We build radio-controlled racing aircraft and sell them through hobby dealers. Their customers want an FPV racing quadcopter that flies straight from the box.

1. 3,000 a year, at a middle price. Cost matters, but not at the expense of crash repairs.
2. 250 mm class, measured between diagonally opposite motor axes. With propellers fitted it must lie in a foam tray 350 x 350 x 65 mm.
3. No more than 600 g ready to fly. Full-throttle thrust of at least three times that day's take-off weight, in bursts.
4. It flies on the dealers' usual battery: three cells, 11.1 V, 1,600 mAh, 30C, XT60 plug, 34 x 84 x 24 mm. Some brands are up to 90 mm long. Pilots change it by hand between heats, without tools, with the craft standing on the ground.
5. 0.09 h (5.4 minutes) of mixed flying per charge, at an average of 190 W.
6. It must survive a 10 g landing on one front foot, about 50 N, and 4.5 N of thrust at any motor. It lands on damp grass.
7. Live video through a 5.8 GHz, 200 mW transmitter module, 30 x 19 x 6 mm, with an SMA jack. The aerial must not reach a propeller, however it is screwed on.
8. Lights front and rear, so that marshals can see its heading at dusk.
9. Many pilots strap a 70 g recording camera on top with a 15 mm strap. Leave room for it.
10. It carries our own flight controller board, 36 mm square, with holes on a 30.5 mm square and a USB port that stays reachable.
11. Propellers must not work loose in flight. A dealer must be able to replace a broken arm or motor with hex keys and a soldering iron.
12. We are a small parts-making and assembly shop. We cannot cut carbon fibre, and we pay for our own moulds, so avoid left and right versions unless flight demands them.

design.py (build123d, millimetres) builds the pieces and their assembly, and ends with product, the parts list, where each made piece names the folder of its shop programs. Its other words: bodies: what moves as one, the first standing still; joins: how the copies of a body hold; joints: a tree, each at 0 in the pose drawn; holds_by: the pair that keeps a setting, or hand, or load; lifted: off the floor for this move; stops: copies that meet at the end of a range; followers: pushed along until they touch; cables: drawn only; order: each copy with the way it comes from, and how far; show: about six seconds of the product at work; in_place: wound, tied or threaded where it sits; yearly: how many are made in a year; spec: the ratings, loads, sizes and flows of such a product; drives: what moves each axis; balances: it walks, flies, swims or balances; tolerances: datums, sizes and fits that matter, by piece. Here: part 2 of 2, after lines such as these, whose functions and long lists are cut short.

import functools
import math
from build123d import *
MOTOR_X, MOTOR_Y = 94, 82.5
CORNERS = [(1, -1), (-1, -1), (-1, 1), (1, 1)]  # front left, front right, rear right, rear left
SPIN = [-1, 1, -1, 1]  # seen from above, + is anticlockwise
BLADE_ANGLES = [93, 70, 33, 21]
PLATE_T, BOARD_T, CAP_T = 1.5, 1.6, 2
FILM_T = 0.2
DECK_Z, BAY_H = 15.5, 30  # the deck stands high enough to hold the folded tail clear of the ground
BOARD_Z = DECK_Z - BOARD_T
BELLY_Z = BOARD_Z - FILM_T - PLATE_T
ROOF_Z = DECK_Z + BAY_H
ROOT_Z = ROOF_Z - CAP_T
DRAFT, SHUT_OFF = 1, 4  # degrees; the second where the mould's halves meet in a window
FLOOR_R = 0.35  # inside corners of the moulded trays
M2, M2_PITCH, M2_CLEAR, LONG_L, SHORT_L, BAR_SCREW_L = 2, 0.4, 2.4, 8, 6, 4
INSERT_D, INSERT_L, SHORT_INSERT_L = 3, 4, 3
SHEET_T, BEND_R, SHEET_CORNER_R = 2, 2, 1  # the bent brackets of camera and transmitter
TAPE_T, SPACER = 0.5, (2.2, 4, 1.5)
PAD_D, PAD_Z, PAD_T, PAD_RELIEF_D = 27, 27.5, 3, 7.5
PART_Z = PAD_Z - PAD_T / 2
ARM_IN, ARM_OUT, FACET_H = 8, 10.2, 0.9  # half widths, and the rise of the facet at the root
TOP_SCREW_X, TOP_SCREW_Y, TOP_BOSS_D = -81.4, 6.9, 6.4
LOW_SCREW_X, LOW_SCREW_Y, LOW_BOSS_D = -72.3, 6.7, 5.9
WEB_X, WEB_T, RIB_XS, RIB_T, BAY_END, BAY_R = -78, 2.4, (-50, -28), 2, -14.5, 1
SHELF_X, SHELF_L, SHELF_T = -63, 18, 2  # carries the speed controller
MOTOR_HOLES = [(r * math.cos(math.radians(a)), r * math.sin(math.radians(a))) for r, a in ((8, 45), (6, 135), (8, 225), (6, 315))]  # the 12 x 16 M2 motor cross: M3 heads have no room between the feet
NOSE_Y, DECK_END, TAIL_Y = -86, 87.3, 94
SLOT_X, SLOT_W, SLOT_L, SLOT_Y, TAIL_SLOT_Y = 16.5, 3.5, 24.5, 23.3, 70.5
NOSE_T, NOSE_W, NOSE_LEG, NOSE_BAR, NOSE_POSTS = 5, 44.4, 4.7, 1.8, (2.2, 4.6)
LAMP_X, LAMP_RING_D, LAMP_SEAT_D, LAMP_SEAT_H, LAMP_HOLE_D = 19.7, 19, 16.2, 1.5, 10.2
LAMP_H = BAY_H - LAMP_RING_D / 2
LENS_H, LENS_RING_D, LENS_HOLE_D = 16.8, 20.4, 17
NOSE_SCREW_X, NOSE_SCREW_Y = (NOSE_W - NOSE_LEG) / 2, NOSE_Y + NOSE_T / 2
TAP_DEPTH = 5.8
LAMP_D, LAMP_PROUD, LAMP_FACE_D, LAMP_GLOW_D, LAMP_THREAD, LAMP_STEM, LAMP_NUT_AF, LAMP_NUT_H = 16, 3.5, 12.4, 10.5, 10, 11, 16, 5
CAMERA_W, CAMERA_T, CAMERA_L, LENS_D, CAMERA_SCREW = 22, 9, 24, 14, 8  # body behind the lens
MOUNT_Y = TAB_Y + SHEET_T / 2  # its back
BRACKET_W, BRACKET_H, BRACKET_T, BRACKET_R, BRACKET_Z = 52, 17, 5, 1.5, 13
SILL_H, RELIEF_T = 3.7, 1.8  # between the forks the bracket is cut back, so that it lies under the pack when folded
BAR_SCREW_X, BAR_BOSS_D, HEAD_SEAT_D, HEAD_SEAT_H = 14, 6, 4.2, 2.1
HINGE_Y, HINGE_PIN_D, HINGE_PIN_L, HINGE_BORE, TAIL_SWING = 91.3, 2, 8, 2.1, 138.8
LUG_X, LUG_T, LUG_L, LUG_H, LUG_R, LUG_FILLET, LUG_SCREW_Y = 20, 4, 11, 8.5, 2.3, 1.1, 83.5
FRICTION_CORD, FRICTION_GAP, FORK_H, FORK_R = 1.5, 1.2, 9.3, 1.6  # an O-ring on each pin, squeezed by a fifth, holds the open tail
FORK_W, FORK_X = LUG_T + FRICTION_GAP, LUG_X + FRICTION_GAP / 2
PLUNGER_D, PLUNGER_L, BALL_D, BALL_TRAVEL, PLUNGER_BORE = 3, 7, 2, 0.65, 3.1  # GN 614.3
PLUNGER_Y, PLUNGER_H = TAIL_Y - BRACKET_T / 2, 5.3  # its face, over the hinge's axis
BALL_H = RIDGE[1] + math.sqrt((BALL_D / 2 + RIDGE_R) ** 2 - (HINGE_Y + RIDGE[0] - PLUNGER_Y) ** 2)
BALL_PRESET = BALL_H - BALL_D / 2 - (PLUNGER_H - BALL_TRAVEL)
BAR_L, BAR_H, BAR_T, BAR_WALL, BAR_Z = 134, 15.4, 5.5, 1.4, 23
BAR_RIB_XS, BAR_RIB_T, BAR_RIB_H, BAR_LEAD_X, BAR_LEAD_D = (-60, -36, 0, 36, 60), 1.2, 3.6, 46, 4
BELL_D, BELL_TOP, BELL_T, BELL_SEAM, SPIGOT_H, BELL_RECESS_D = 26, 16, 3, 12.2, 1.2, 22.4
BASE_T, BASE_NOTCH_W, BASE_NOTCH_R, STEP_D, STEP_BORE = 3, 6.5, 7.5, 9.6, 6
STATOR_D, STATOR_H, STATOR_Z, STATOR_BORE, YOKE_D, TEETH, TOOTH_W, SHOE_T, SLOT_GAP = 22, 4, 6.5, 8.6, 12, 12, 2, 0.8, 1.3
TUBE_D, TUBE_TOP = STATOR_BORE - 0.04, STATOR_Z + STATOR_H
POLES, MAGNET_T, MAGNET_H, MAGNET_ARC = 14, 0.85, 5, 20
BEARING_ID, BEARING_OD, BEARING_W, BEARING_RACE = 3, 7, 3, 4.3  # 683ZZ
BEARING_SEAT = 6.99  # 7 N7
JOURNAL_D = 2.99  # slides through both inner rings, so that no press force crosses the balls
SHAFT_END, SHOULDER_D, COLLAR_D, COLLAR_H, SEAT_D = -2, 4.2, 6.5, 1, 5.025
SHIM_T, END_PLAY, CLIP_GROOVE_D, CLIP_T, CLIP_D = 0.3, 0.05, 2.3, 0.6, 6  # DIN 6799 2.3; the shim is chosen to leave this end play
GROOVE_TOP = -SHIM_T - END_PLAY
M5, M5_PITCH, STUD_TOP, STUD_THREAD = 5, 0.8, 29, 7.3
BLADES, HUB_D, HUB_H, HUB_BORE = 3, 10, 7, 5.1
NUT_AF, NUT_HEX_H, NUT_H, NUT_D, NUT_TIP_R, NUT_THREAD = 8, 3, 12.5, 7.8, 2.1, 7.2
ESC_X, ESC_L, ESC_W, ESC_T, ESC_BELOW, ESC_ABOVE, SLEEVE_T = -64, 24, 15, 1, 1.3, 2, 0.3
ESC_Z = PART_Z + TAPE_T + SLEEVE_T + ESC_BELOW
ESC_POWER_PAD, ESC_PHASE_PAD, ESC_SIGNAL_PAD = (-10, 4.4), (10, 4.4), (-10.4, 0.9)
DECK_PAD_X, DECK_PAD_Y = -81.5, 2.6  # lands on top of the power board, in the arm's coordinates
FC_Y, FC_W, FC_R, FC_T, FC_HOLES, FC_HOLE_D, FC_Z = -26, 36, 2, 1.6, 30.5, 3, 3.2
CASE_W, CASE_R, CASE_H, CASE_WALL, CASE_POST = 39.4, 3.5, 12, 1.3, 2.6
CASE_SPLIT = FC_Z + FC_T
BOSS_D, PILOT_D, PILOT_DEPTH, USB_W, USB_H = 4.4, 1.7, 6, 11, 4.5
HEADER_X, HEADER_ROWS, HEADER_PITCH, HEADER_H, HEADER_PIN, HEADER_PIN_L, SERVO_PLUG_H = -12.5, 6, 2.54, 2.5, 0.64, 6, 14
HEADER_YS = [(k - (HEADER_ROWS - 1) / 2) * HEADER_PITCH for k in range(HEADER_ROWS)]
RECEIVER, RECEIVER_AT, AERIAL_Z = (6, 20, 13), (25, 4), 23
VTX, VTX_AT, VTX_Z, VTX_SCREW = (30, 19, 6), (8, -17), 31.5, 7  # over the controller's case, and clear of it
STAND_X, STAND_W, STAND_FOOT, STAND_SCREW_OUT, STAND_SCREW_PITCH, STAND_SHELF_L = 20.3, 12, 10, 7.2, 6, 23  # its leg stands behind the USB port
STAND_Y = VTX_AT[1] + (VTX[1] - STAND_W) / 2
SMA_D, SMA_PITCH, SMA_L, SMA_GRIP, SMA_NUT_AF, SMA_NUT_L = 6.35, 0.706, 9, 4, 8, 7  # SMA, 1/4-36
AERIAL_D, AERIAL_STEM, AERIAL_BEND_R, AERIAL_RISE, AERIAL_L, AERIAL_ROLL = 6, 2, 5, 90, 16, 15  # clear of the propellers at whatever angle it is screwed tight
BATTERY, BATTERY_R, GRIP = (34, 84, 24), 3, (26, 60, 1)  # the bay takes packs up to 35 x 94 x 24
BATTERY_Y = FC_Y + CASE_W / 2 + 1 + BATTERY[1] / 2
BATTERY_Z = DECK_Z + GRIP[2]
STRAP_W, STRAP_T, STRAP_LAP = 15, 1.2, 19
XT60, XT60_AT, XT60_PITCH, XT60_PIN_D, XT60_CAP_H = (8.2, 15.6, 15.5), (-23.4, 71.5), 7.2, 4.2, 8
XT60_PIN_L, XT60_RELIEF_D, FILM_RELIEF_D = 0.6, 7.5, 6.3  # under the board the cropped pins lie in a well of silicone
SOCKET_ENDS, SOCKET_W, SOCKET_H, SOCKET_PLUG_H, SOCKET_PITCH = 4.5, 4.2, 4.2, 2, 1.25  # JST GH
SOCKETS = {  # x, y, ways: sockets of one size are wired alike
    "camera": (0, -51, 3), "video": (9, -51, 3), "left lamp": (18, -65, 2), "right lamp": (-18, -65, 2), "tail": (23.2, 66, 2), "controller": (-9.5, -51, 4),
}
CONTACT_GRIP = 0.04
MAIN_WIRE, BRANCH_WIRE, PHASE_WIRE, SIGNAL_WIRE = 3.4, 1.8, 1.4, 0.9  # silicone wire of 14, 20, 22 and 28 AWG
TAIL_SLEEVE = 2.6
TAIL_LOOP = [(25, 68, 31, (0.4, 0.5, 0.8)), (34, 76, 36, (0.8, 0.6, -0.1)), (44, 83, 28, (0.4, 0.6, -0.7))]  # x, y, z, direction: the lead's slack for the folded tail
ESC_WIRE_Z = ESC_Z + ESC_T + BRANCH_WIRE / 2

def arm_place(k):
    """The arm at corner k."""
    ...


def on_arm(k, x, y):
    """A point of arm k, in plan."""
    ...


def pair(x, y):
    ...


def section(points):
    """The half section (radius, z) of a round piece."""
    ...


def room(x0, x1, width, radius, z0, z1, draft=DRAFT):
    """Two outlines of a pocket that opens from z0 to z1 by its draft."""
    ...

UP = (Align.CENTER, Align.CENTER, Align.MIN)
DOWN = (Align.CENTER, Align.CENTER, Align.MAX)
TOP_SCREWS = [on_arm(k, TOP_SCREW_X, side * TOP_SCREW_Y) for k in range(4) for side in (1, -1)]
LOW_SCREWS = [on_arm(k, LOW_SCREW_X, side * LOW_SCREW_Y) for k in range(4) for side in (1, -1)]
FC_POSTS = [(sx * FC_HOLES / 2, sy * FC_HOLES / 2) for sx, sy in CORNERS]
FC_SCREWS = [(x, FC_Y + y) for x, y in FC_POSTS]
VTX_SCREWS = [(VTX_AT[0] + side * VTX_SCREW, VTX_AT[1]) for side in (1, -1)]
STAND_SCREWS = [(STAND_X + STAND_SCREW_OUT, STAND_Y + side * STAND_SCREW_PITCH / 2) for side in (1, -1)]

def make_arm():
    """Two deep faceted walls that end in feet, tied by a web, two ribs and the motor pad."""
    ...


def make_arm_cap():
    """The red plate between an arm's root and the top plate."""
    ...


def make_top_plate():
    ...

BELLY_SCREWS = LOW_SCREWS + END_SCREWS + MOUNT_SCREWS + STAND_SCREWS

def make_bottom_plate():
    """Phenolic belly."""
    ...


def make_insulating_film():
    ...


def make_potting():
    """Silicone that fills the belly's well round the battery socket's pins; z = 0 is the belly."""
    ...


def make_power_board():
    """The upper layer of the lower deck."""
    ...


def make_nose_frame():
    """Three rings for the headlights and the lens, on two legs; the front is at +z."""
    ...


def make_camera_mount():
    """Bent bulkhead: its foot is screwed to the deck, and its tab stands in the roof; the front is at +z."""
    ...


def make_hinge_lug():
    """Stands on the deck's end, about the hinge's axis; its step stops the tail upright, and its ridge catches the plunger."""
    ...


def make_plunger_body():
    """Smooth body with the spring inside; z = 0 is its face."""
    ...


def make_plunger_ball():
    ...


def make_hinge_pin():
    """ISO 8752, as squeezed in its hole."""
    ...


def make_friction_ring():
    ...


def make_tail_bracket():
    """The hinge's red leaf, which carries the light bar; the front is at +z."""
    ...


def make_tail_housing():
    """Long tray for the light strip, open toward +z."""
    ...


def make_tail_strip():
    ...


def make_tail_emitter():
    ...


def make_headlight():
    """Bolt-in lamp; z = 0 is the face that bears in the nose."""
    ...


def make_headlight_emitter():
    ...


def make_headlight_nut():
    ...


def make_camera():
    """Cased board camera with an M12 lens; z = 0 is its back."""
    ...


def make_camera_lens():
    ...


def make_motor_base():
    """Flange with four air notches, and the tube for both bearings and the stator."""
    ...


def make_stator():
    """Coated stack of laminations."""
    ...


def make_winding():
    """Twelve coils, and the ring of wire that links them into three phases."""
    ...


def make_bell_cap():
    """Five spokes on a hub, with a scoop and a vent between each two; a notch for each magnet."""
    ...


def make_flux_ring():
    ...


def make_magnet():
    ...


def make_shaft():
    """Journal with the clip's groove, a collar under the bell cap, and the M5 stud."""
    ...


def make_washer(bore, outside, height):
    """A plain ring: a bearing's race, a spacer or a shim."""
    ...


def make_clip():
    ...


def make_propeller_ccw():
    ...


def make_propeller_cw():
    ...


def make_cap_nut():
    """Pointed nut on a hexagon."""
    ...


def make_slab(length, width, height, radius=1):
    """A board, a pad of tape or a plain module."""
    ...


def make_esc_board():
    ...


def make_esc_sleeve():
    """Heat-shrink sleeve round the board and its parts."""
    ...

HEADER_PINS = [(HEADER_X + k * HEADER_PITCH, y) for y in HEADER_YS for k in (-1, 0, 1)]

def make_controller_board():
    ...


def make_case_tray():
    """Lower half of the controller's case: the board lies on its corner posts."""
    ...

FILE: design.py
def make_case_lid():
    """Upper half, with a window for the servo plugs and a notch for USB."""
    half, inside, taper, ceiling = CASE_W / 2, CASE_W / 2 - CASE_WALL, math.tan(math.radians(DRAFT)), CASE_H - CASE_WALL
    window = 1.5 * HEADER_PITCH + 0.5
    with BuildPart() as lid:
        loft(room(-half, half, CASE_W, CASE_R, CASE_SPLIT, CASE_H, -DRAFT), ruled=True)
        fillet(lid.edges().group_by(Axis.Z)[-1], 0.8)
        loft(room(-inside, inside, 2 * inside, CASE_R - CASE_WALL, CASE_SPLIT, ceiling, -DRAFT), ruled=True, mode=Mode.SUBTRACT)
        with Locations(*[(x, y, CASE_SPLIT) for x, y in FC_POSTS]):
            Cone(BOSS_D / 2, BOSS_D / 2 + (ceiling - CASE_SPLIT) * taper, ceiling - CASE_SPLIT, align=UP)
        fillet(lid.faces().filter_by(Plane.XY).sort_by(Axis.Z)[-2].edges(), FLOOR_R)
        loft(room(HEADER_X - window, HEADER_X + window, HEADER_ROWS * HEADER_PITCH + 1, 0.5, CASE_H, ceiling), ruled=True, mode=Mode.SUBTRACT)
        loft(room(half - 3, half + 3, USB_W, 0.5, CASE_SPLIT + USB_H, CASE_SPLIT, SHUT_OFF), ruled=True, mode=Mode.SUBTRACT)
        with Locations(*[(x, y, CASE_SPLIT) for x, y in FC_POSTS]):
            Cone(PILOT_D / 2, PILOT_D / 2 - 0.07, PILOT_DEPTH, align=UP, mode=Mode.SUBTRACT)
    return lid.part


def make_header():
    """The strip that holds three rows of 2.54 mm pins; z = 0 is the board's top."""
    with BuildPart() as header:
        Box(3 * HEADER_PITCH, HEADER_ROWS * HEADER_PITCH, HEADER_H, align=UP)
        with GridLocations(HEADER_PITCH, HEADER_PITCH, 3, HEADER_ROWS):
            Box(HEADER_PIN - CONTACT_GRIP, HEADER_PIN - CONTACT_GRIP, HEADER_H, align=UP, mode=Mode.SUBTRACT)
    return header.part


def make_header_pin():
    with BuildPart() as pin:
        with Locations((0, 0, -FC_T - 0.8)):
            Box(HEADER_PIN, HEADER_PIN, FC_T + 0.8 + HEADER_H + HEADER_PIN_L, align=UP)
    return pin.part


def make_servo_plug():
    with BuildPart() as plug:
        Box(3 * HEADER_PITCH, HEADER_PITCH - 0.1, SERVO_PLUG_H, align=UP)
        chamfer(plug.edges().filter_by(Axis.Z).group_by(Axis.Y)[0], 0.4)
        with GridLocations(HEADER_PITCH, HEADER_PITCH, 3, 1):
            Box(HEADER_PIN - CONTACT_GRIP, HEADER_PIN - CONTACT_GRIP, HEADER_PIN_L, align=UP, mode=Mode.SUBTRACT)
            with Locations((0, 0, SERVO_PLUG_H)):
                Box(1.6, 1.6, SERVO_PLUG_H - HEADER_PIN_L + 1, align=DOWN, mode=Mode.SUBTRACT)
    return plug.part


def plug_outline(width, length):
    """A keyed outline: a rectangle with two corners cut."""
    with BuildSketch() as sketch:
        Rectangle(width, length)
        chamfer(sketch.vertices().group_by(Axis.Y)[0], min(width, length) / 4)
    return sketch.sketch


def make_socket(ways):
    length = SOCKET_ENDS + (ways - 1) * SOCKET_PITCH
    with BuildPart() as socket:
        Box(length, SOCKET_W, SOCKET_H, align=UP)
        extrude(plug_outline(length - 1.4, SOCKET_W - 1.2).moved(Pos(0, 0, 1)), amount=SOCKET_H, mode=Mode.SUBTRACT)
    return socket.part


def make_plug(ways):
    length = SOCKET_ENDS + (ways - 1) * SOCKET_PITCH
    with BuildPart() as plug:
        extrude(plug_outline(length - 1.4 + CONTACT_GRIP, SOCKET_W - 1.2 + CONTACT_GRIP).moved(Pos(0, 0, 1)), amount=SOCKET_H - 1 + SOCKET_PLUG_H)
    return plug.part


def make_battery_socket():
    """XT60, upright on the board."""
    with BuildPart() as socket:
        extrude(plug_outline(*XT60[:2]), amount=XT60[2])
        extrude(plug_outline(XT60[0] - 1.6, XT60[1] - 1.6).moved(Pos(0, 0, XT60[2])), amount=-XT60_CAP_H, mode=Mode.SUBTRACT)
        with GridLocations(1, XT60_PITCH, 1, 2):
            Cylinder(XT60_PIN_D / 2, BOARD_T + XT60_PIN_L, align=DOWN)
    return socket.part


def make_battery_plug():
    """XT60 with an angled cap, on the pack's leads."""
    with BuildPart() as plug:
        extrude(plug_outline(*XT60[:2]), amount=XT60_CAP_H)
        extrude(plug_outline(XT60[0] - 1.6 + CONTACT_GRIP, XT60[1] - 1.6 + CONTACT_GRIP), amount=-XT60_CAP_H)
    return plug.part


def make_transmitter_stand():
    """Bent bracket that carries the transmitter, and leads its heat into the deck's copper; the origin is under its leg's inner face."""
    top, back, bend = VTX_Z - DECK_Z, VTX_AT[0] - VTX[0] / 2 - STAND_X, BEND_R + SHEET_T
    with BuildPart() as stand:
        with BuildSketch(Plane.XZ) as side:
            Polygon((0, 0), (STAND_FOOT, 0), (STAND_FOOT, SHEET_T), (SHEET_T, SHEET_T), (SHEET_T, top), (back, top), (back, top - SHEET_T), (0, top - SHEET_T), align=None)
            for x, z, radius in ((0, 0, bend), (SHEET_T, SHEET_T, BEND_R), (SHEET_T, top, bend), (0, top - SHEET_T, BEND_R)):
                fillet(side.vertices().sort_by_distance((x, z, 0))[0], radius)
        extrude(amount=STAND_W / 2, both=True)
        with Locations((back + STAND_SHELF_L / 2, VTX_AT[1] - STAND_Y, top)):
            Box(STAND_SHELF_L, VTX[1], SHEET_T, align=DOWN)
        fillet(stand.edges().filter_by(Axis.Z).filter_by(lambda edge: edge.length < bend), SHEET_CORNER_R)
        with Locations(*[(x - STAND_X, y - STAND_Y) for x, y in STAND_SCREWS + VTX_SCREWS]):
            Hole(M2 / 2)
    return stand.part


def make_video_transmitter():
    """Module in a metal case, with an SMA jack."""
    with BuildPart() as unit:
        with BuildSketch():
            RectangleRounded(*VTX[:2], 1)
        extrude(amount=VTX[2])
        with Locations(*pair(VTX_SCREW, 0)):
            Hole(M2_CLEAR / 2)
        with Locations(Pos(VTX[0] / 2, 0, VTX[2] / 2) * Rot(0, 90, 0)):
            Cylinder(SMA_D / 2, SMA_L, align=UP)
    return unit.part


def make_video_aerial():
    """Right-angle rubber dipole on an SMA plug, along z; it bends toward -x, so that it radiates above the roof."""
    with BuildPart() as aerial:
        with BuildLine(Plane.XZ) as axis:
            Line((0, SMA_NUT_L), (0, SMA_NUT_L + AERIAL_STEM))
            JernArc((0, SMA_NUT_L + AERIAL_STEM), (0, 1), AERIAL_BEND_R, AERIAL_RISE)
        with BuildSketch(Plane.XY.offset(SMA_NUT_L)):
            Circle(AERIAL_D / 2)
        sweep(path=axis.line)
        with Locations(Plane(origin=axis.line @ 1, z_dir=axis.line % 1)):
            Cylinder(AERIAL_D / 2, AERIAL_L, align=UP)
        fillet(aerial.faces().filter_by(GeomType.PLANE).sort_by(Axis.Z)[-1].edges(), AERIAL_D / 3)
        with BuildSketch():
            RegularPolygon(SMA_NUT_AF / 2, 6, major_radius=False)
        extrude(amount=SMA_NUT_L)
        Cylinder(SMA_D / 2, SMA_GRIP, align=UP, mode=Mode.SUBTRACT)
    return aerial.part


def make_battery():
    with BuildPart() as pack:
        Box(*BATTERY, align=UP)
        fillet(pack.edges().filter_by(Axis.Y), BATTERY_R)
    return pack.part


def make_strap():
    """Hook-and-loop strap: one tight turn round pack and deck, with its ends overlapping on the pack's right flank."""
    half, top, low = BATTERY[0] / 2, BATTERY_Z + BATTERY[2], BELLY_Z - STRAP_T
    lap_in, lap_out, lap_top = -half - STRAP_T / 2, -half - 2 * STRAP_T, top - BATTERY_R
    with BuildPart() as strap:
        with BuildSketch(Plane.XZ):
            with BuildLine():
                FilletPolyline((half + STRAP_T, low), (half + STRAP_T, top + STRAP_T), (-half - STRAP_T, top + STRAP_T), (-half - STRAP_T, low), radius=BATTERY_R + STRAP_T)
                Line((-half - STRAP_T, low), (half + STRAP_T, low))
            make_face()
            Polygon((lap_out, lap_top - STRAP_LAP), (lap_in, lap_top - STRAP_LAP), (lap_in, lap_top), (lap_out, lap_top), align=None)
            with BuildLine():
                FilletPolyline((half, BELLY_Z), (half, top), (-half, top), (-half, BELLY_Z), radius=BATTERY_R)
                Line((-half, BELLY_Z), (half, BELLY_Z))
            make_face(mode=Mode.SUBTRACT)
        extrude(amount=STRAP_W / 2, both=True)
    return strap.part


# ---- Screws

def make_cap_screw(length):
    """ISO 4762 M2."""
    with BuildPart() as screw:
        revolve(section([(0, -length), (0.75, -length), (1, 0.25 - length), (1, 0), (1.9, 0), (1.9, 1.8), (1.75, 2), (0, 2)]))
        with BuildSketch(Plane.XY.offset(2)):
            RegularPolygon(0.75, 6, major_radius=False)
        extrude(amount=-1.1, mode=Mode.SUBTRACT)
    return screw.part


def make_low_screw(length):
    """M2 with an extra-low head, for the belly."""
    with BuildPart() as screw:
        revolve(section([(0, -length), (0.75, -length), (1, 0.25 - length), (1, 0), (2, 0), (2, 0.8), (1.7, 1.1), (0, 1.1)]))
        with BuildSketch(Plane.XY.offset(1.1)):
            RegularPolygon(0.65, 6, major_radius=False)
        extrude(amount=-0.9, mode=Mode.SUBTRACT)
    return screw.part


def make_insert(length):
    """Brass heat-set insert M2."""
    with BuildPart() as insert:
        Cylinder(INSERT_D / 2, length, align=DOWN)
        Hole(M2 / 2)
    return insert.part


def make_tapping_screw(length):
    """Pan head, 2.2 mm."""
    with BuildPart() as screw:
        revolve(section([(0, -length), (0.2, -length), (1.1, 1.8 - length), (1.1, 0), (2.1, 0), (2.1, 1.1), (1.4, 1.8), (0, 1.8)]))
        with BuildSketch(Plane.XY.offset(1.8)):
            Rectangle(2.2, 0.5)
            Rectangle(0.5, 2.2)
        extrude(amount=-1, mode=Mode.SUBTRACT)
    return screw.part


if __name__ == "__main__":
    arms = [arm_place(k) for k in range(4)]
    motors = [arm * Pos(0, 0, PAD_Z) for arm in arms]
    rotors = [Pos(sx * MOTOR_X, sy * MOTOR_Y, PAD_Z) * Rot(0, 0, angle) for (sx, sy), angle in zip(CORNERS, BLADE_ANGLES)]
    ccw, cw = rotors[1::2], rotors[0::2]
    flip, forward, backward = Rot(180, 0, 0), Rot(90, 0, 0), Rot(0, 0, 180) * Rot(90, 0, 0)
    nose = Pos(0, NOSE_Y + NOSE_T, DECK_Z) * forward
    lamps = [nose * Pos(x, y) for x, y in pair(LAMP_X, LAMP_H)]
    mount = Pos(0, MOUNT_Y, DECK_Z) * forward
    camera = mount * Pos(0, LENS_H, SHEET_T)
    bar = Pos(0, TAIL_Y, BAR_Z) * backward
    hinge = Pos(0, HINGE_Y, DECK_Z) * Rot(0, 0, 90) * Rot(90, 0, 0)
    hinge_ends = [hinge, hinge * flip]
    xt60 = Pos(*XT60_AT, DECK_Z) * Rot(0, 0, 180)  # its bevelled side is the minus pole
    case = Pos(0, FC_Y, DECK_Z)
    transmitter = Pos(*VTX_AT, VTX_Z)
    sockets = {ways: [Pos(x, y, DECK_Z) for x, y, n in SOCKETS.values() if n == ways] for ways in (2, 3, 4)}
    bearing_zs = (0, TUBE_TOP - BEARING_W)

    arm, arm_cap, insert, spacer = make_arm(), make_arm_cap(), make_insert(INSERT_L), make_washer(*SPACER)
    lug, hinge_pin, friction_ring, plunger, ball = make_hinge_lug(), make_hinge_pin(), make_friction_ring(), make_plunger_body(), make_plunger_ball()
    roof_insert, tail_insert, bar_screw = make_insert(SHORT_INSERT_L), make_insert(SHORT_INSERT_L), make_cap_screw(BAR_SCREW_L)
    long_screw, short_screw, belly_screw, case_screw = make_cap_screw(LONG_L), make_cap_screw(SHORT_L), make_low_screw(LONG_L), make_tapping_screw(13)
    base, stator, winding, bell_cap, flux_ring, magnet = make_motor_base(), make_stator(), make_winding(), make_bell_cap(), make_flux_ring(), make_magnet()
    inner, outer = make_washer(BEARING_ID, BEARING_RACE, BEARING_W), make_washer(BEARING_RACE + 0.1, BEARING_OD, BEARING_W)
    shim, clip = make_washer(BEARING_ID + 0.05, SHOULDER_D, SHIM_T), make_clip()
    right_shaft, left_shaft, right_nut, left_nut = make_shaft(), make_shaft(), make_cap_nut(), make_cap_nut()
    esc_board, esc_sleeve, esc_tape = make_esc_board(), make_esc_sleeve(), make_slab(SHELF_L - 2, ESC_W - 3, TAPE_T)
    headlight, emitter, lamp_nut = make_headlight(), make_headlight_emitter(), make_headlight_nut()
    header_pin, servo_plug = make_header_pin(), make_servo_plug()
    socket, plug = ({ways: make(ways) for ways in sockets} for make in (make_socket, make_plug))

    assembly = Compound(children=[
        Pos(0, 0, BELLY_Z) * make_bottom_plate(),  # Bottom plate-1
        Pos(0, 0, BOARD_Z - FILM_T) * make_insulating_film(),  # Insulating film-1
        Pos(0, 0, BOARD_Z) * make_power_board(),  # Power board-1
        Pos(0, 0, ROOF_Z) * make_top_plate(),  # Top plate-1
        *[place * arm for place in arms],  # Arm
        *[place * Pos(TOP_SCREW_X, 0, ROOT_Z) * arm_cap for place in arms],  # Arm cap
        *[Pos(x, y, ROOT_Z) * roof_insert for x, y in TOP_SCREWS],  # Roof insert
        *[Pos(x, y, DECK_Z) * flip * insert for x, y in LOW_SCREWS],  # Insert
        *[Pos(x, y, ROOF_Z + PLATE_T) * spacer for x, y in TOP_SCREWS],  # Spacer washer
        *[Pos(x, y, ROOF_Z + PLATE_T + SPACER[2]) * long_screw for x, y in TOP_SCREWS],  # Frame screw, thread lock
        *[Pos(x, y, VTX_Z + VTX[2]) * long_screw for x, y in VTX_SCREWS],  # Frame screw, thread lock
        *[Pos(x, y, BELLY_Z) * flip * belly_screw for x, y in BELLY_SCREWS],  # Belly screw, thread lock
        *[place * Pos(x, y, -PAD_T) * flip * short_screw for place in motors for x, y in MOTOR_HOLES],  # Short screw, thread lock
        Pos(0, NOSE_SCREW_Y, ROOF_Z + PLATE_T) * short_screw,  # Short screw, thread lock
        *[mount * Pos(x, y) * flip * short_screw for x, y in pair(CAMERA_SCREW, LENS_H)],  # Short screw, nylon patch
        *[bar * Pos(x, y, RELIEF_T + HEAD_SEAT_H - BRACKET_T) * flip * bar_screw for x, y in pair(BAR_SCREW_X, 0)],  # Bar screw, nylon patch
        *[place * base for place in motors],  # Motor base
        *[place * stator for place in motors],  # Stator
        *[place * winding for place in motors],  # Winding
        *[place * Pos(0, 0, z) * outer for place in motors for z in bearing_zs],  # Bearing outer ring
        *[place * Pos(0, 0, z) * inner for place in rotors for z in bearing_zs],  # Bearing inner ring
        *[place * bell_cap for place in rotors],  # Bell cap
        *[place * flux_ring for place in rotors],  # Flux ring
        *[place * Rot(0, 0, 360 * n / POLES - MAGNET_ARC / 2) * magnet for place in rotors for n in range(POLES)],  # Magnet
        *[place * left_shaft for place in cw],  # Shaft left-hand
        *[place * right_shaft for place in ccw],  # Shaft right-hand
        *[place * Pos(0, 0, GROOVE_TOP) * shim for place in rotors],  # Shim
        *[place * Pos(0, 0, GROOVE_TOP - CLIP_T) * clip for place in rotors],  # Shaft clip
        *[place * Pos(0, 0, BELL_TOP) * make_propeller_cw() for place in cw],  # Propeller CW
        *[place * Pos(0, 0, BELL_TOP) * make_propeller_ccw() for place in ccw],  # Propeller CCW
        *[place * Pos(0, 0, BELL_TOP + HUB_H) * left_nut for place in cw],  # Cap nut left-hand
        *[place * Pos(0, 0, BELL_TOP + HUB_H) * right_nut for place in ccw],  # Cap nut right-hand
        *[place * Pos(ESC_X, 0, ESC_Z) * esc_board for place in arms],  # Speed controller board
        *[place * Pos(ESC_X - ESC_L / 2, 0, ESC_Z) * esc_sleeve for place in arms],  # Shrink sleeve
        *[place * Pos(SHELF_X, 0, PART_Z) * esc_tape for place in arms],  # Tape pad
        nose * make_nose_frame(),  # Nose frame-1
        *[place * Pos(0, 0, NOSE_T - LAMP_SEAT_H) * headlight for place in lamps],  # Headlight
        *[place * Pos(0, 0, NOSE_T - LAMP_SEAT_H) * emitter for place in lamps],  # Headlight emitter
        *[place * Pos(0, 0, -LAMP_NUT_H) * lamp_nut for place in lamps],  # Headlight nut, thread lock
        mount * make_camera_mount(),  # Camera mount-1
        camera * make_camera(),  # Camera-1
        camera * make_camera_lens(),  # Camera lens-1
        *[hinge * Pos(0, 0, side * LUG_X - LUG_T / 2) * lug for side in (1, -1)],  # Hinge lug
        *[end * Pos(0, 0, LUG_X + (LUG_T + FRICTION_GAP) / 2) * friction_ring for end in hinge_ends],  # Friction ring
        *[end * Pos(0, 0, BRACKET_W / 2) * hinge_pin for end in hinge_ends],  # Hinge pin
        *[Pos(x, y, DECK_Z + PLUNGER_H) * plunger for x, y in pair(FORK_X, PLUNGER_Y)],  # Plunger body
        *[Pos(x, y, DECK_Z + BALL_H) * ball for x, y in pair(FORK_X, PLUNGER_Y)],  # Plunger ball
        Pos(0, TAIL_Y, BRACKET_Z) * forward * make_tail_bracket(),  # Tail bracket-1
        *[bar * Pos(x, y) * flip * tail_insert for x, y in pair(BAR_SCREW_X, 0)],  # Tail insert
        bar * make_tail_housing(),  # Tail housing-1
        bar * Pos(0, 0, BAR_RIB_H) * make_tail_strip(),  # Tail light strip-1
        bar * Pos(0, 0, BAR_RIB_H) * make_tail_emitter(),  # Tail light emitter-1
        case * make_case_tray(),  # Case tray-1
        case * Pos(0, 0, FC_Z) * make_controller_board(),  # Flight controller board-1
        case * make_case_lid(),  # Case lid-1
        *[Pos(x, y, BELLY_Z) * flip * case_screw for x, y in FC_SCREWS],  # Case screw
        case * Pos(HEADER_X, 0, CASE_SPLIT) * make_header(),  # Pin header-1
        *[case * Pos(x, y, CASE_SPLIT) * header_pin for x, y in HEADER_PINS],  # Header pin
        *[case * Pos(HEADER_X, y, CASE_SPLIT + HEADER_H) * servo_plug for y in HEADER_YS],  # Servo plug
        *[place * socket[3] for place in sockets[3]],  # Socket
        *[place * plug[3] for place in sockets[3]],  # Plug
        *[place * socket[2] for place in sockets[2]],  # Lamp socket
        *[place * plug[2] for place in sockets[2]],  # Lamp plug
        *[place * socket[4] for place in sockets[4]],  # Controller socket
        *[place * plug[4] for place in sockets[4]],  # Controller plug
        Pos(*RECEIVER_AT, DECK_Z) * make_slab(*RECEIVER[:2], TAPE_T),  # Receiver tape-1
        Pos(*RECEIVER_AT, DECK_Z + TAPE_T) * make_slab(*RECEIVER),  # Receiver-1
        Pos(STAND_X, STAND_Y, DECK_Z) * make_transmitter_stand(),  # Transmitter stand-1
        transmitter * make_video_transmitter(),  # Video transmitter-1
        transmitter * Pos(VTX[0] / 2 + SMA_L - SMA_GRIP, 0, VTX[2] / 2) * Rot(AERIAL_ROLL, 90, 0) * make_video_aerial(),  # Video aerial-1
        Pos(*XT60_AT, BELLY_Z) * make_potting(),  # Potting-1
        xt60 * make_battery_socket(),  # Battery socket-1
        xt60 * Pos(0, 0, XT60[2]) * make_battery_plug(),  # Battery plug-1
        Pos(0, BATTERY_Y, DECK_Z) * make_slab(*GRIP),  # Grip pad-1
        Pos(0, BATTERY_Y, BATTERY_Z) * make_battery(),  # Battery-1
        Pos(0, SLOT_Y, 0) * make_strap(),  # Battery strap-1
    ])


# ---- Product

def copies(name, *numbers):
    return [f"{name}-{n}" for n in numbers]


def made(folder, material, finish, **more):
    return {"folder": folder, "material": material, "finish": finish, **more}


def bought(name, material, finish, grams, **more):
    return {"bought": name, "material": material, "finish": finish, "grams": grams, **more}


def thread(male, d, pitch, start, end):
    return {"male": male, "d": d, "pitch": pitch, "from": list(start), "to": list(end)}


def put(names, way=(0, 0, 1), travel=40):
    return {"put": [names] if isinstance(names, str) else list(names), "from": list(way), "travel": travel}


def run(d, colours, pitch, across, points, place=Location(), on_tail=0):
    """Wires side by side through points (x, y, z, direction); across is the way they lie, or one way for each point.
    The last on_tail points fold with the tail."""
    ways = across if isinstance(across, list) else [across] * len(points)
    wires = []
    for n, colour in enumerate(colours):
        through = []
        for (x, y, z, heading), way in zip(points, ways):
            spot = Vector(x, y, z) + Vector(way) * pitch * (n - (len(colours) - 1) / 2)
            here, ahead = (place * Pos(spot)).position, (place * Pos(spot + Vector(heading).normalized())).position
            body = "tail" if len(points) - len(through) <= on_tail else "frame"
            through.append([body, [round(v, 2) for v in here], [round(v, 3) for v in ahead - here]])
        wires.append({"d": d, "finish": f"{colour} rubber", "through": through})
    return wires


ROTORS = ["front left rotor", "front right rotor", "rear right rotor", "rear left rotor"]
LONG, LOW, SHORT = "Frame screw, thread lock", "Belly screw, thread lock", "Short screw, thread lock"
PATCHED, BAR_SCREW, LAMP_NUT = "Short screw, nylon patch", "Bar screw, nylon patch", "Headlight nut, thread lock"
X, Y, Z, WEST, AHEAD, BELOW = (1, 0, 0), (0, 1, 0), (0, 0, 1), (-1, 0, 0), (0, -1, 0), (0, 0, -1)


def handed(k):
    """Shaft, propeller and nut of corner k: each nut tightens in running."""
    hand, turn = ("right-hand", "CCW") if SPIN[k] > 0 else ("left-hand", "CW")
    return f"Shaft {hand}-{k // 2 + 1}", f"Propeller {turn}-{k // 2 + 1}", f"Cap nut {hand}-{k // 2 + 1}"


def magnets(k):
    return copies("Magnet", *range(POLES * k + 1, POLES * (k + 1) + 1))


def rotor_body(k):
    n = k + 1
    return [*handed(k), f"Bell cap-{n}", f"Flux ring-{n}", *magnets(k), f"Shim-{n}", f"Shaft clip-{n}", *copies("Bearing inner ring", 2 * n - 1, 2 * n)]


def corner_joins(k):
    n, shaft = k + 1, handed(k)[0]
    return [
        *[[name, f"Arm-{n}", "press"] for kind in ("Insert", "Roof insert") for name in copies(kind, 2 * n - 1, 2 * n)],  # knurled and melted in
        *[[name, f"Motor base-{n}", "press"] for name in copies("Bearing outer ring", 2 * n - 1, 2 * n)],
        [f"Stator-{n}", f"Motor base-{n}", "glue"],
        [shaft, f"Bell cap-{n}", "press"],
        [f"Flux ring-{n}", f"Bell cap-{n}", "glue"],
        *[[name, f"Flux ring-{n}", "glue"] for name in magnets(k)],
        [f"Shaft clip-{n}", shaft, "snap"],
        [f"Shrink sleeve-{n}", f"Speed controller board-{n}", "glue"],
        [f"Tape pad-{n}", f"Arm-{n}", "glue"],
        [f"Shrink sleeve-{n}", f"Tape pad-{n}", "glue"],
    ]


def corner_steps(k):
    """One arm with its motor and speed controller, built aside."""
    n, shaft = k + 1, handed(k)[0]
    outward = (arm_place(k) * Pos(1, 0)).position - arm_place(k).position
    blade = math.radians(BLADE_ANGLES[k])
    return [
        # Each bell is balanced with dabs of epoxy before it goes in
        {"group": f"bell {n}", "steps": [{"put": [f"Bell cap-{n}"]}, put(shaft, BELOW), put(f"Flux ring-{n}", BELOW), put(magnets(k), BELOW)]},
        {"group": f"motor {n}", "steps": [
            {"put": [f"Motor base-{n}"]},
            put([f"Bearing outer ring-{2 * n - 1}", f"Bearing inner ring-{2 * n - 1}"], BELOW),
            put([f"Bearing outer ring-{2 * n}", f"Bearing inner ring-{2 * n}"]),
            put([f"Stator-{n}", f"Winding-{n}"]),
            put(f"@bell {n}"),
            put(f"Shim-{n}", BELOW),
            put(f"Shaft clip-{n}", (-math.cos(blade), -math.sin(blade), 0), 20),
        ]},
        # Power and signal leads are soldered on before the sleeve; the motor's leads once the controller lies in its arm
        {"group": f"speed controller {n}", "steps": [{"put": [f"Speed controller board-{n}"]}, put(f"Shrink sleeve-{n}", tuple(outward))]},
        {"group": f"arm {n}", "steps": [
            {"put": [f"Arm-{n}"]},
            put(copies("Roof insert", 2 * n - 1, 2 * n)),
            put(copies("Insert", 2 * n - 1, 2 * n), BELOW),
            put(f"@motor {n}"),
            put(copies(SHORT, *range(4 * n - 3, 4 * n + 1)), BELOW),
            put(f"Tape pad-{n}"),
            put(f"@speed controller {n}"),
        ]},
    ]


def arm_wires(k):
    """Power pair from the deck's pads, and three phases to the winding."""
    z, place = ESC_WIRE_Z, arm_place(k)
    fan, gathered = (0, ESC_PHASE_PAD[1] / 1.7, 0), (0, 1, 0)
    apart = (0, ESC_POWER_PAD[1] / DECK_PAD_Y, 0)
    power = [(ESC_X + ESC_POWER_PAD[0], 0, z, WEST), (WEB_X + 1, 0, z, WEST), (WEB_X - 5, 0, z - 6.5, BELOW), (DECK_PAD_X, 0, DECK_Z + 0.5, (1, 0, -2))]
    phases = [
        (ESC_X + ESC_PHASE_PAD[0], 0, z, X), (RIB_XS[0], 0, z, X), (RIB_XS[1] - 7, 0, z, X), (RIB_XS[1] + 2, 0, z - 0.6, X),
        (-BELL_D / 2, 0, PAD_Z + 1, X), (-BASE_NOTCH_R - 1, 0, PAD_Z + STATOR_Z - 1.3, Z),
    ]
    return (run(BRANCH_WIRE, ["black", "red"], 2 * DECK_PAD_Y, [apart, apart, Y, Y], power, place)
            + run(PHASE_WIRE, ["black"] * 3, 1.7, [fan, fan, gathered, gathered, gathered, gathered], phases, place))


def servo_lead(row, colours, across, way):
    """Wires from the pins of one row of the header, up through their plug and along their way."""
    pins = [(HEADER_X, FC_Y + HEADER_YS[row], DECK_Z + CASE_SPLIT + HEADER_H + height, Z) for height in (HEADER_PIN_L, SERVO_PLUG_H)]
    spread = (2 * HEADER_PITCH / (len(colours) - 1), 0, 0)
    return run(SIGNAL_WIRE, colours, 1, [spread, spread, *across], [*pins, *way])


def signal_lead(k, row, across, way):
    """Return and signal, through the root of arm k to its speed controller."""
    z, place = ESC_WIRE_Z, arm_place(k)
    outward, sideways = (tuple((place * step).position - place.position) for step in (Pos(1, 0), Pos(0, 2 * ESC_SIGNAL_PAD[1])))
    ends = [(*on_arm(k, x, 0), z + rise, outward) for x, rise in ((WEB_X - 2, 1.5), (ESC_X + ESC_SIGNAL_PAD[0], 0))]
    return servo_lead(row, ["black", "white"], [*across, sideways, sideways], [*way, *ends])


def into_plug(name):
    """The middle of a plug's wires: the controller's fourth way is empty."""
    x, y, ways = SOCKETS[name]
    return x - max(ways - 3, 0) * SOCKET_PITCH / 2, y, DECK_Z + SOCKET_H + SOCKET_PLUG_H, BELOW

def harness():
    """Every wire."""
    crest, lamp_y, power = ROOF_Z - 3, NOSE_Y + LAMP_SEAT_H + LAMP_STEM, ["red", "black"]
    pack_end, plug_z, turn = BATTERY_Y + BATTERY[1] / 2, DECK_Z + XT60[2] + XT60_CAP_H / 2, -XT60_AT[0] / 2
    wires = [wire for k in range(4) for wire in arm_wires(k)]
    wires += signal_lead(0, 2, [BELOW, (0.4, 0.7, -0.6)], [(-7, FC_Y - 2.5, crest, (1, -0.3, 0)), (10, -38, 37.5, (8, -5, -3))])
    wires += signal_lead(1, 1, [X, X], [(-14.5, FC_Y - 8.5, crest - 1, (-0.2, -1, 0)), (-17, -41, 35.5, (-4, -5, -7))])
    # The rear right lead lies on the deck under a dab of silicone, out of the way of the fingers at the strap
    wires += signal_lead(2, 5, [X, (0, -0.8, -0.6), WEST, WEST, WEST], [
        (-16, FC_Y + 11, crest, (-0.5, 1, 0)), (-23.5, -2, 27, (-0.1, 1, -1.5)), (-24, 12, DECK_Z + 1, Y), (-24, 31, DECK_Z + 1, Y), (-22, 38, 31, (0, 0.5, 0.8))])
    wires += signal_lead(3, 4, [BELOW, BELOW, BELOW, WEST], [(-7, FC_Y + 6, crest, (1, 0.5, 0)), (14, -10, 41, (8, 6, -1)), (20.5, 10, 35, (0, 1, -0.2)), (20.5, 36, 32.5, Y)])
    wires += servo_lead(0, ["black", "red", "white"], [X, X, X], [(-11.5, FC_Y - 11.5, crest - 1, AHEAD), (-10.3, -47.5, 33, (0, -5, -9)), into_plug("controller")])
    wires += servo_lead(3, ["black", "red", "white"], [BELOW, BELOW, WEST], [
        (-7, FC_Y + 2, crest, (1, 0.2, 0)), (18, -14, 42, (1, 0.8, 0)), (RECEIVER_AT[0], RECEIVER_AT[1] - 5, DECK_Z + TAPE_T + RECEIVER[2], BELOW)])
    wires += run(SIGNAL_WIRE, ["black", "red", "yellow"], SOCKET_PITCH, X, [(0, MOUNT_Y - SHEET_T, DECK_Z + LENS_H, Y), into_plug("camera")])
    wires += run(SIGNAL_WIRE, ["black", "red", "yellow"], SOCKET_PITCH, X, [
        (SOCKETS["video"][0], VTX_AT[1] - VTX[1] / 2, VTX_Z + VTX[2] / 2, AHEAD), (SOCKETS["video"][0], -44, 32, (0, -3, -1)), into_plug("video")])
    for name, x in (("left lamp", LAMP_X), ("right lamp", -LAMP_X)):
        wires += run(SIGNAL_WIRE, power[::-1], SOCKET_PITCH, X, [(x, lamp_y, DECK_Z + LAMP_H, Y), into_plug(name)])
    tail_lead = [(*into_plug("tail")[:3], Z), *TAIL_LOOP, (BAR_LEAD_X, TAIL_Y - 1, BAR_Z, Y), (BAR_LEAD_X, TAIL_Y + BAR_RIB_H, BAR_Z, Y)]
    wires += run(SIGNAL_WIRE, power[::-1], 1, [(SOCKET_PITCH, 0, 0), *[(0.8, -0.6, 0)] * len(TAIL_LOOP), X, X], tail_lead, on_tail=2)
    wires += run(TAIL_SLEEVE, ["black"], 0, X, tail_lead[1:], on_tail=2)  # keeps the tail's pair from chafing
    outward = tuple((arm_place(3) * Pos(1, 0)).position - arm_place(3).position)
    wires += run(1, ["grey"], 0, X, [
        (RECEIVER_AT[0], RECEIVER_AT[1] + RECEIVER[1] / 2, AERIAL_Z, Y), (24.5, 37, AERIAL_Z, Y),
        *[(*on_arm(3, x, 0), AERIAL_Z, outward) for x in (LOW_SCREW_X - 2, RIB_XS[1] - 3)]])
    wires += run(MAIN_WIRE, power, MAIN_WIRE + 0.2, Z, [
        (XT60_AT[0], XT60_AT[1] + XT60[1] / 2, plug_z, Y), (-turn, pack_end + turn, plug_z, X), (0, pack_end, plug_z, AHEAD)])
    return wires


ALUMINIUM, SHEET, CARBON, NYLON = "aluminium 6061-T6", "aluminium 5052-H32", "phenolic laminate", "PA6-GF30"
RED, BLACK = "#c4161c anodised aluminium", "#1a1a1b anodised aluminium"
SHAFT_STEEL, BELL_ALLOY = "case-hardening steel 16MnCr5", "aluminium 7075-T6"
STATOR_UNIT, LAMP_UNIT = "wound stator 2204, 12 slots, 2300 Kv, for a sensorless brushless motor", "bolt-in LED headlight 16 mm, 12 V 1 W"
CAMERA_UNIT, STRIP_UNIT = "FPV camera 600 TVL, 12 V 0.8 W", "COB LED strip 130 x 12, 12 V 1.5 W"
HEADER_UNIT, PLUNGER_UNIT = "pin header 3 x 6, 2.54 mm", "smooth ball plunger GN 614.3, 3 x 7, spring 4.5 to 7.5 N"
SOCKET_PAIRS = [(f"{socket}-{n}", f"{plug}-{n}") for socket, plug, count in (
    ("Socket", "Plug", 2), ("Lamp socket", "Lamp plug", 3), ("Controller socket", "Controller plug", 1)) for n in range(1, count + 1)]
TAIL_PLUG, BALLS = "Lamp plug-3", {"left ball": 1, "right ball": 2}
PINS = copies("Header pin", *range(1, len(HEADER_PINS) + 1))
TAIL = [
    "Tail bracket-1", "Tail housing-1", "Tail light strip-1", "Tail light emitter-1",
    *copies("Tail insert", 1, 2), *copies(BAR_SCREW, 1, 2), *copies("Plunger body", 1, 2), *copies("Friction ring", 1, 2),
]
STUD = thread(True, M5, M5_PITCH, (0, 0, STUD_TOP - STUD_THREAD), (0, 0, STUD_TOP))
NUT = thread(False, M5, M5_PITCH, (0, 0, 0), (0, 0, NUT_THREAD))

product = {
    "name": "FPV racing quadcopter",
    "yearly": 3000,
    "pieces": {
        "Bottom plate": made("bottom_plate", CARBON, "#2b2b2d plastic"),
        "Insulating film": made("insulating_film", "PET", "#c9c9c4 plastic"),
        "Power board": made("power_board", "FR4", "#1d1d1f plastic"),
        "Top plate": made("top_plate", CARBON, "#48484b plastic"),
        "Arm": made("arm", NYLON, "#1e1e1f plastic"),
        "Arm cap": made("arm_cap", SHEET, RED),
        "Insert": {"bought": "INSERT M2x4"},
        "Roof insert": {"bought": "INSERT M2x3"},
        "Spacer washer": bought("spacer washer M2, 2.2 x 4 x 1.5", ALUMINIUM, "black paint", 0.04),
        LONG: {"bought": "ISO4762 M2x8", "finish": "blackened steel"},
        LOW: bought("extra-low-head socket screw M2 x 8", "alloy steel 42CrMo4", "blackened steel", 0.25, threads=[thread(True, M2, M2_PITCH, (0, 0, 0), (0, 0, -LONG_L))]),
        SHORT: {"bought": "ISO4762 M2x6", "finish": "blackened steel"},
        PATCHED: {"bought": "ISO4762 M2x6", "finish": "blackened steel"},  # beside ABS and PC, which liquid thread lock cracks
        BAR_SCREW: {"bought": "ISO4762 M2x4", "finish": "blackened steel"},
        "Case screw": {"bought": "TAPPING 2.2x13", "finish": "blackened steel"},
        "Motor base": made("motor_base", ALUMINIUM, BLACK),
        "Stator": bought(STATOR_UNIT, "electrical steel M270-35A", "#3c4a3c paint", 4.5),
        "Winding": bought(STATOR_UNIT, "copper", "copper", 4.5),
        "Bearing outer ring": {"bought": "BEARING 683"},
        "Bearing inner ring": {"bought": "BEARING 683"},
        "Bell cap": made("bell_cap", BELL_ALLOY, BLACK),
        "Flux ring": made("flux_ring", "mild steel S235", "#1a1a1b paint"),
        "Magnet": bought("neodymium arc magnet N45SH, 4 x 5 x 0.85", "neodymium", "nickel", 0.13),
        "Shaft left-hand": made("shaft_left", SHAFT_STEEL, "blackened steel", threads=[STUD]),  # this thread and its nut's are cut left-hand
        "Shaft right-hand": made("shaft_right", SHAFT_STEEL, "blackened steel", threads=[STUD]),
        "Shim": bought("brass shim washer 3 x 4.2 x 0.3", "brass C260", "brass", 0.02),
        "Shaft clip": {"bought": "DIN6799 2.3"},
        "Propeller CW": made("propeller_cw", NYLON, "#2c2c2d plastic"),
        "Propeller CCW": made("propeller_ccw", NYLON, "#2c2c2d plastic"),
        "Cap nut left-hand": made("cap_nut_left", ALUMINIUM, BLACK, threads=[NUT]),
        "Cap nut right-hand": made("cap_nut_right", ALUMINIUM, "aluminium", threads=[NUT]),
        "Speed controller board": made("speed_controller", "FR4", "#1d1d1f plastic"),
        "Shrink sleeve": bought("heat-shrink sleeve, 20 long", "PVC", "black plastic", 0.3, flexible=True),
        "Tape pad": bought("double-sided foam tape 16 x 12", "foam", "dark grey rubber", 0.05),
        "Nose frame": made("nose_frame", ALUMINIUM, RED),
        "Headlight": bought(LAMP_UNIT, ALUMINIUM, "#1a1a1b paint", 5, threads=[thread(True, LAMP_THREAD, 1, (0, 0, 0), (0, 0, -LAMP_STEM))]),
        "Headlight emitter": bought(LAMP_UNIT, "PC", "#eef07a plastic", 0.3),
        LAMP_NUT: {"bought": "ISO4035 M10x1", "finish": "blackened steel"},
        "Camera mount": made("camera_mount", SHEET, BLACK),
        "Camera": bought(CAMERA_UNIT, "ABS", "#19191a plastic", 12, threads=[thread(False, M2, M2_PITCH, (x, y, 0), (x, y, TAP_DEPTH)) for x, y in pair(CAMERA_SCREW, 0)]),
        "Camera lens": bought(CAMERA_UNIT, "glass", "#2a2f3d plastic", 0.2),
        "Hinge lug": made("hinge_lug", ALUMINIUM, RED),
        "Hinge pin": bought("slotted spring pin ISO 8752 2 x 8", "spring steel", "blackened steel", 0.12),
        "Plunger body": bought(PLUNGER_UNIT, "stainless steel 303", "stainless steel", 0.25),
        "Plunger ball": bought(PLUNGER_UNIT, "stainless steel 420", "stainless steel", 0.03),
        "Friction ring": {"bought": "ORING 2x1.5"},
        "Tail insert": {"bought": "INSERT M2x3"},
        "Tail bracket": made("tail_bracket", ALUMINIUM, RED),
        "Tail housing": made("tail_housing", "PC", "#55565a plastic"),
        "Tail light strip": bought(STRIP_UNIT, "aluminium 5052-H32", "black paint", 5),
        "Tail light emitter": bought(STRIP_UNIT, "silicone", "#d3e68c plastic", 0.8),
        "Case tray": made("case_tray", "ABS", "#e2382c plastic"),
        "Flight controller board": made("flight_controller", "FR4", "#1d1d1f plastic"),
        "Case lid": made("case_lid", "ABS", "#e2382c plastic"),
        "Pin header": bought(HEADER_UNIT, "PBT-GF30", "black plastic", 0.45),
        "Header pin": bought(HEADER_UNIT, "brass C260", "brass", 0.04),
        "Servo plug": bought("servo plug, 3 ways, 2.54 mm", "PBT-GF30", "black plastic", 0.4),
        "Socket": bought("JST GH socket, 3 ways", "PA6", "white plastic", 0.15),
        "Plug": bought("JST GH plug, 3 ways", "PA6", "white plastic", 0.1),
        "Lamp socket": bought("JST GH socket, 2 ways", "PA6", "white plastic", 0.12),
        "Lamp plug": bought("JST GH plug, 2 ways", "PA6", "white plastic", 0.08),
        "Controller socket": bought("JST GH socket, 4 ways", "PA6", "white plastic", 0.18),
        "Controller plug": bought("JST GH plug, 4 ways", "PA6", "white plastic", 0.12),
        "Receiver tape": bought("double-sided foam tape 20 x 6", "foam", "dark grey rubber", 0.03),
        "Receiver": bought("radio receiver 2.4 GHz, 6 channels, PPM, 5 V 0.2 W", "ABS", "black plastic", 4),
        "Transmitter stand": made("transmitter_stand", SHEET, BLACK),
        "Video transmitter": bought("video transmitter 5.8 GHz 200 mW, 32 channels, with OSD and SMA jack, 12 V 2.4 W", SHEET, "#303032 paint", 10, threads=[
            thread(True, SMA_D, SMA_PITCH, *[(VTX[0] / 2 + x, 0, VTX[2] / 2) for x in (1, SMA_L)])]),
        "Video aerial": bought("dipole antenna 5.8 GHz with SMA plug", "PC", "black plastic", 4, threads=[thread(False, SMA_D, SMA_PITCH, (0, 0, 0), (0, 0, SMA_GRIP))]),
        "Potting": bought("neutral-cure silicone potting compound", "silicone", "black rubber", 0.15),
        "Battery socket": bought("XT60 connector, male, board mount, 60 A", "PA6", "#f0a81e plastic", 3.5),
        "Battery plug": bought("XT60 plug, female, angled, 60 A", "PA6", "#f0a81e plastic", 4),
        "Grip pad": bought("self-adhesive grip pad 60 x 26", "rubber", "black rubber", 1.5),
        "Battery": bought("LiPo battery 3S 11.1 V 1.6 Ah 30C, removable, for a separate balance charger", "PVC", "#2e2e31 plastic", 126),
        "Battery strap": bought("hook-and-loop strap 15 mm", "fabric", "#c8201e fabric", 3),
    },
    "bodies": {
        "frame": ["Bottom plate-1"], "tail": TAIL,
        **{name: rotor_body(k) for k, name in enumerate(ROTORS)}, **{name: copies("Plunger ball", n) for name, n in BALLS.items()},
    },
    "joins": [
        *[join for k in range(4) for join in corner_joins(k)],
        ["Tail light strip-1", "Tail housing-1", "glue"],  # silicone, which also holds the lead in its hole
        ["Tail light emitter-1", "Tail light strip-1", "glue"],  # cast onto the strip by its maker
        *[[f"Headlight emitter-{n}", f"Headlight-{n}", "glue"] for n in (1, 2)],  # potted by the lamp's maker
        *[[name, "Tail housing-1", "press"] for name in copies("Tail insert", 1, 2)],  # knurled and melted in
        *[[f"Hinge pin-{n}", f"Hinge lug-{n}", "press"] for n in (1, 2)],
        *[[name, "Tail bracket-1", "glue"] for name in copies("Plunger body", 1, 2)],  # retaining compound; the hole's floor takes the spring's force
        *[[name, other, kind] for n, name in enumerate(PINS) for other, kind in (
            ("Pin header-1", "press"), ("Flight controller board-1", "solder"), (f"Servo plug-{n // 3 + 1}", "press"))],
        *[[socket, "Power board-1", "solder"] for socket, _ in SOCKET_PAIRS],
        *[[plug, socket, "press"] for socket, plug in SOCKET_PAIRS],  # each also has a latch
        ["Battery socket-1", "Power board-1", "solder"],
        ["Battery plug-1", "Battery socket-1", "press"],
        ["Receiver tape-1", "Power board-1", "glue"],
        ["Receiver-1", "Receiver tape-1", "glue"],
        ["Potting-1", "Power board-1", "glue"],  # cures onto the board
        ["Grip pad-1", "Power board-1", "glue"],
        ["Battery strap-1", "Battery-1", "tie"],  # closed by hook and loop
        ["Battery strap-1", "Bottom plate-1", "tie"],
    ],
    "joints": [
        *[{"name": name, "type": "hinge", "on": "frame", "moves": name, "at": [sx * MOTOR_X, sy * MOTOR_Y, PAD_Z + STATOR_Z], "axis": [0, 0, spin]}
          for name, (sx, sy), spin in zip(ROTORS, CORNERS, SPIN)],
        # After a quarter turn the pack slides out over the bracket while the craft stands; further on, the bar passes below the feet
        {"name": "tail", "type": "hinge", "on": "frame", "moves": "tail", "at": [0, HINGE_Y, DECK_Z], "axis": list(WEST), "range": [0, TAIL_SWING],
         "holds_by": ["Plunger ball-1", "Hinge lug-1"], "lifted": True},
        *[{"name": name, "type": "slide", "on": "tail", "moves": name, "at": [x, y, DECK_Z + BALL_H], "axis": list(Z), "range": [-BALL_PRESET, BALL_TRAVEL - BALL_PRESET]}
          for name, (x, y) in zip(BALLS, pair(FORK_X, PLUNGER_Y))],
    ],
    "followers": [{"joint": name, "between": [f"Plunger ball-{n}", f"Hinge lug-{n}"], "toward": -1} for name, n in BALLS.items()],
    "stops": [
        {"joint": "tail", "at": 0, "between": ["Tail bracket-1", "Hinge lug-1"]},
        {"joint": "tail", "at": TAIL_SWING, "between": ["Tail housing-1", "Bottom plate-1"]},
    ],
    # 4.15 mN m an ampere: 8.5 A lasting, 12 A at the peak; 25,500 rpm free at 11.1 V, about 19,000 and 11 A under the propeller
    "drives": [{"joint": name, "by": [f"Stator-{k + 1}", f"Flux ring-{k + 1}"], "rated": 0.035, "peak": 0.05, "speed": 19000 * 6, "brake": False} for k, name in enumerate(ROTORS)],
    "balances": True,
    # Battery rail: 3S pack, 11.1 V, 48 A, through the XT60 into the power board's planes. Pulling this plug cuts all four drives.
    #   As on any racer, the pack has no protection board and the motors no fuse. It is charged outside; the buzzer warns under 10.3 V.
    #   Full throttle takes 44 A, and 54 A for the first seconds of a fresh pack, which the pack and the controllers (15 A each) bear as a burst.
    #   Each motor: its 12 A speed controller, fed by a power pair from the lands at the arm's root; three phase leads; no brake, no encoder.
    # Light rail: 11.1 V behind a 0.75 A resettable fuse, 0.3 A. Headlights and tail strip: through the light switch and its transistor; a two-way lead each.
    # Video rail: 11.1 V behind a 0.75 A resettable fuse and a choke, 0.3 A. Camera and transmitter: a three-way lead each; the video signal crosses the power board.
    # 5 V rail: the power board's regulator behind a 0.5 A resettable fuse, 0.15 A. Flight controller: three leads in a four-way plug; the third works the buzzer.
    #   Receiver: a three-way lead from the controller's header. Speed controllers: signal and return from the same header.
    # 3.3 V rail: the flight controller's regulator, 0.06 A, for its processor, gyroscope and accelerometer.
    "cables": harness(),
    "order": [
        *[step for k in range(4) for step in corner_steps(k)],
        {"group": "deck", "steps": [{"put": ["Power board-1"]}, put(["Battery socket-1", *[socket for socket, _ in SOCKET_PAIRS]])]},
        {"group": "nose", "steps": [
            {"put": ["Nose frame-1"]},
            put(["Headlight-1", "Headlight emitter-1"], AHEAD),
            put(["Headlight-2", "Headlight emitter-2"], AHEAD),
            put(copies(LAMP_NUT, 1, 2), Y),
        ]},
        {"group": "camera", "steps": [{"put": ["Camera mount-1"]}, put(["Camera-1", "Camera lens-1"], AHEAD), put(copies(PATCHED, 1, 2), Y)]},
        {"group": "light bar", "steps": [
            {"put": ["Tail housing-1"]}, put(copies("Tail insert", 1, 2), AHEAD), put(["Tail light strip-1", "Tail light emitter-1"], Y)]},
        {"group": "tail", "steps": [
            {"put": ["Tail bracket-1"]},
            *[put([f"Plunger body-{n}", f"Plunger ball-{n}"], BELOW) for n in (1, 2)],
            put(copies("Hinge lug", 1, 2), BELOW),
            put(copies("Friction ring", 1, 2), BELOW),
            put("Hinge pin-1", X),
            put("Hinge pin-2", WEST),
            put("@light bar", Y),
            put(copies(BAR_SCREW, 1, 2), AHEAD),
        ]},
        {"group": "controller board", "steps": [{"put": ["Flight controller board-1"]}, put(["Pin header-1", *PINS])]},
        # Heat-sink compound lies under the transmitter and under the stand's foot
        {"group": "transmitter", "steps": [{"put": ["Transmitter stand-1"]}, put("Video transmitter-1"), put(copies(LONG, 9, 10))]},
        {"put": ["Bottom plate-1"]},
        put("Insulating film-1"),
        put("@deck"),
        # Each arm's power pair is soldered to its lands while the deck is still open
        *[step for n in range(1, 5) for step in (put(f"@arm {n}", travel=60), put(copies(LOW, 2 * n - 1, 2 * n), BELOW))],
        {"put": ["Potting-1"], "in_place": "poured"},
        put("Case tray-1"),
        put("@controller board"),
        put("Case lid-1"),
        put(copies("Case screw", 1, 2, 3, 4), BELOW),
        put("@camera", travel=50),
        put(copies(LOW, 13, 14), BELOW),
        put("@nose", AHEAD),
        put(copies(LOW, 9, 10), BELOW),
        put("@transmitter"),
        put(copies(LOW, 15, 16), BELOW),
        put(["Receiver tape-1", "Grip pad-1"]),
        put("Receiver-1"),
        *[put(name) for name in copies("Servo plug", *range(1, HEADER_ROWS + 1))],
        put([plug for _, plug in SOCKET_PAIRS if plug != TAIL_PLUG]),
        put(copies("Arm cap", 1, 2, 3, 4)),
        put("Top plate-1"),
        put(copies("Spacer washer", *range(1, 9))),
        put([*copies(LONG, *range(1, 9)), *copies(SHORT, 17)]),
        put("Video aerial-1", X),
        put("Battery-1", Y, 100),  # later packs slide in the same way, over the folded tail
        {"put": ["Battery strap-1"], "in_place": "threaded"},
        put("@tail"),
        put(copies(LOW, 11, 12), BELOW),
        put(TAIL_PLUG),
        put([handed(k)[1] for k in range(4)]),
        put([handed(k)[2] for k in range(4)]),
        put("Battery plug-1"),
    ],
    "show": [
        {"light": True, "seconds": 0.5},
        {"move": {name: 360 for name in ROTORS}, "seconds": 1.5},
        {"move": {name: 3600 for name in ROTORS}, "seconds": 4, "steady": True},
    ],
    "tolerances": {
        "Motor base": {"datums": [[BELL_D / 3, -BELL_D / 4, 0], [0, 0, BEARING_W / 2]], "features": [
            {"at": [BEARING_SEAT / 2, 0, z], "size": "JS6", "position": 0.02, "ra": 0.8} for z in (BEARING_W / 2, TUBE_TOP - BEARING_W / 2)]},
        "Bell cap": {"features": [{"at": [M5 / 2, 0, BELL_TOP - BELL_T / 2], "size": "H6"}]},
        **{f"Shaft {hand}-hand": {"features": [
            {"at": [SEAT_D / 2, 0, BELL_TOP - BELL_T / 2], "size": "js5"}, {"at": [JOURNAL_D / 2, 0, TUBE_TOP / 2], "size": "h5"}]} for hand in ("left", "right")},
    },
    "spec": {
        "grams": 540,
        "volts": 11.1,
        "watts": 190,
        "run_hours": 0.09,
        "rpm": 19000,
        "loads": [  # full thrust at a rear motor, and a 10 g landing on a front foot
            {"on": "Motor base-4", "newtons": 4.5, "way": list(Z)},
            {"on": "Arm-1", "newtons": 50, "way": list(Z), "at": [*on_arm(0, 1, ARM_IN + 1), 0]},
        ],
    },
}
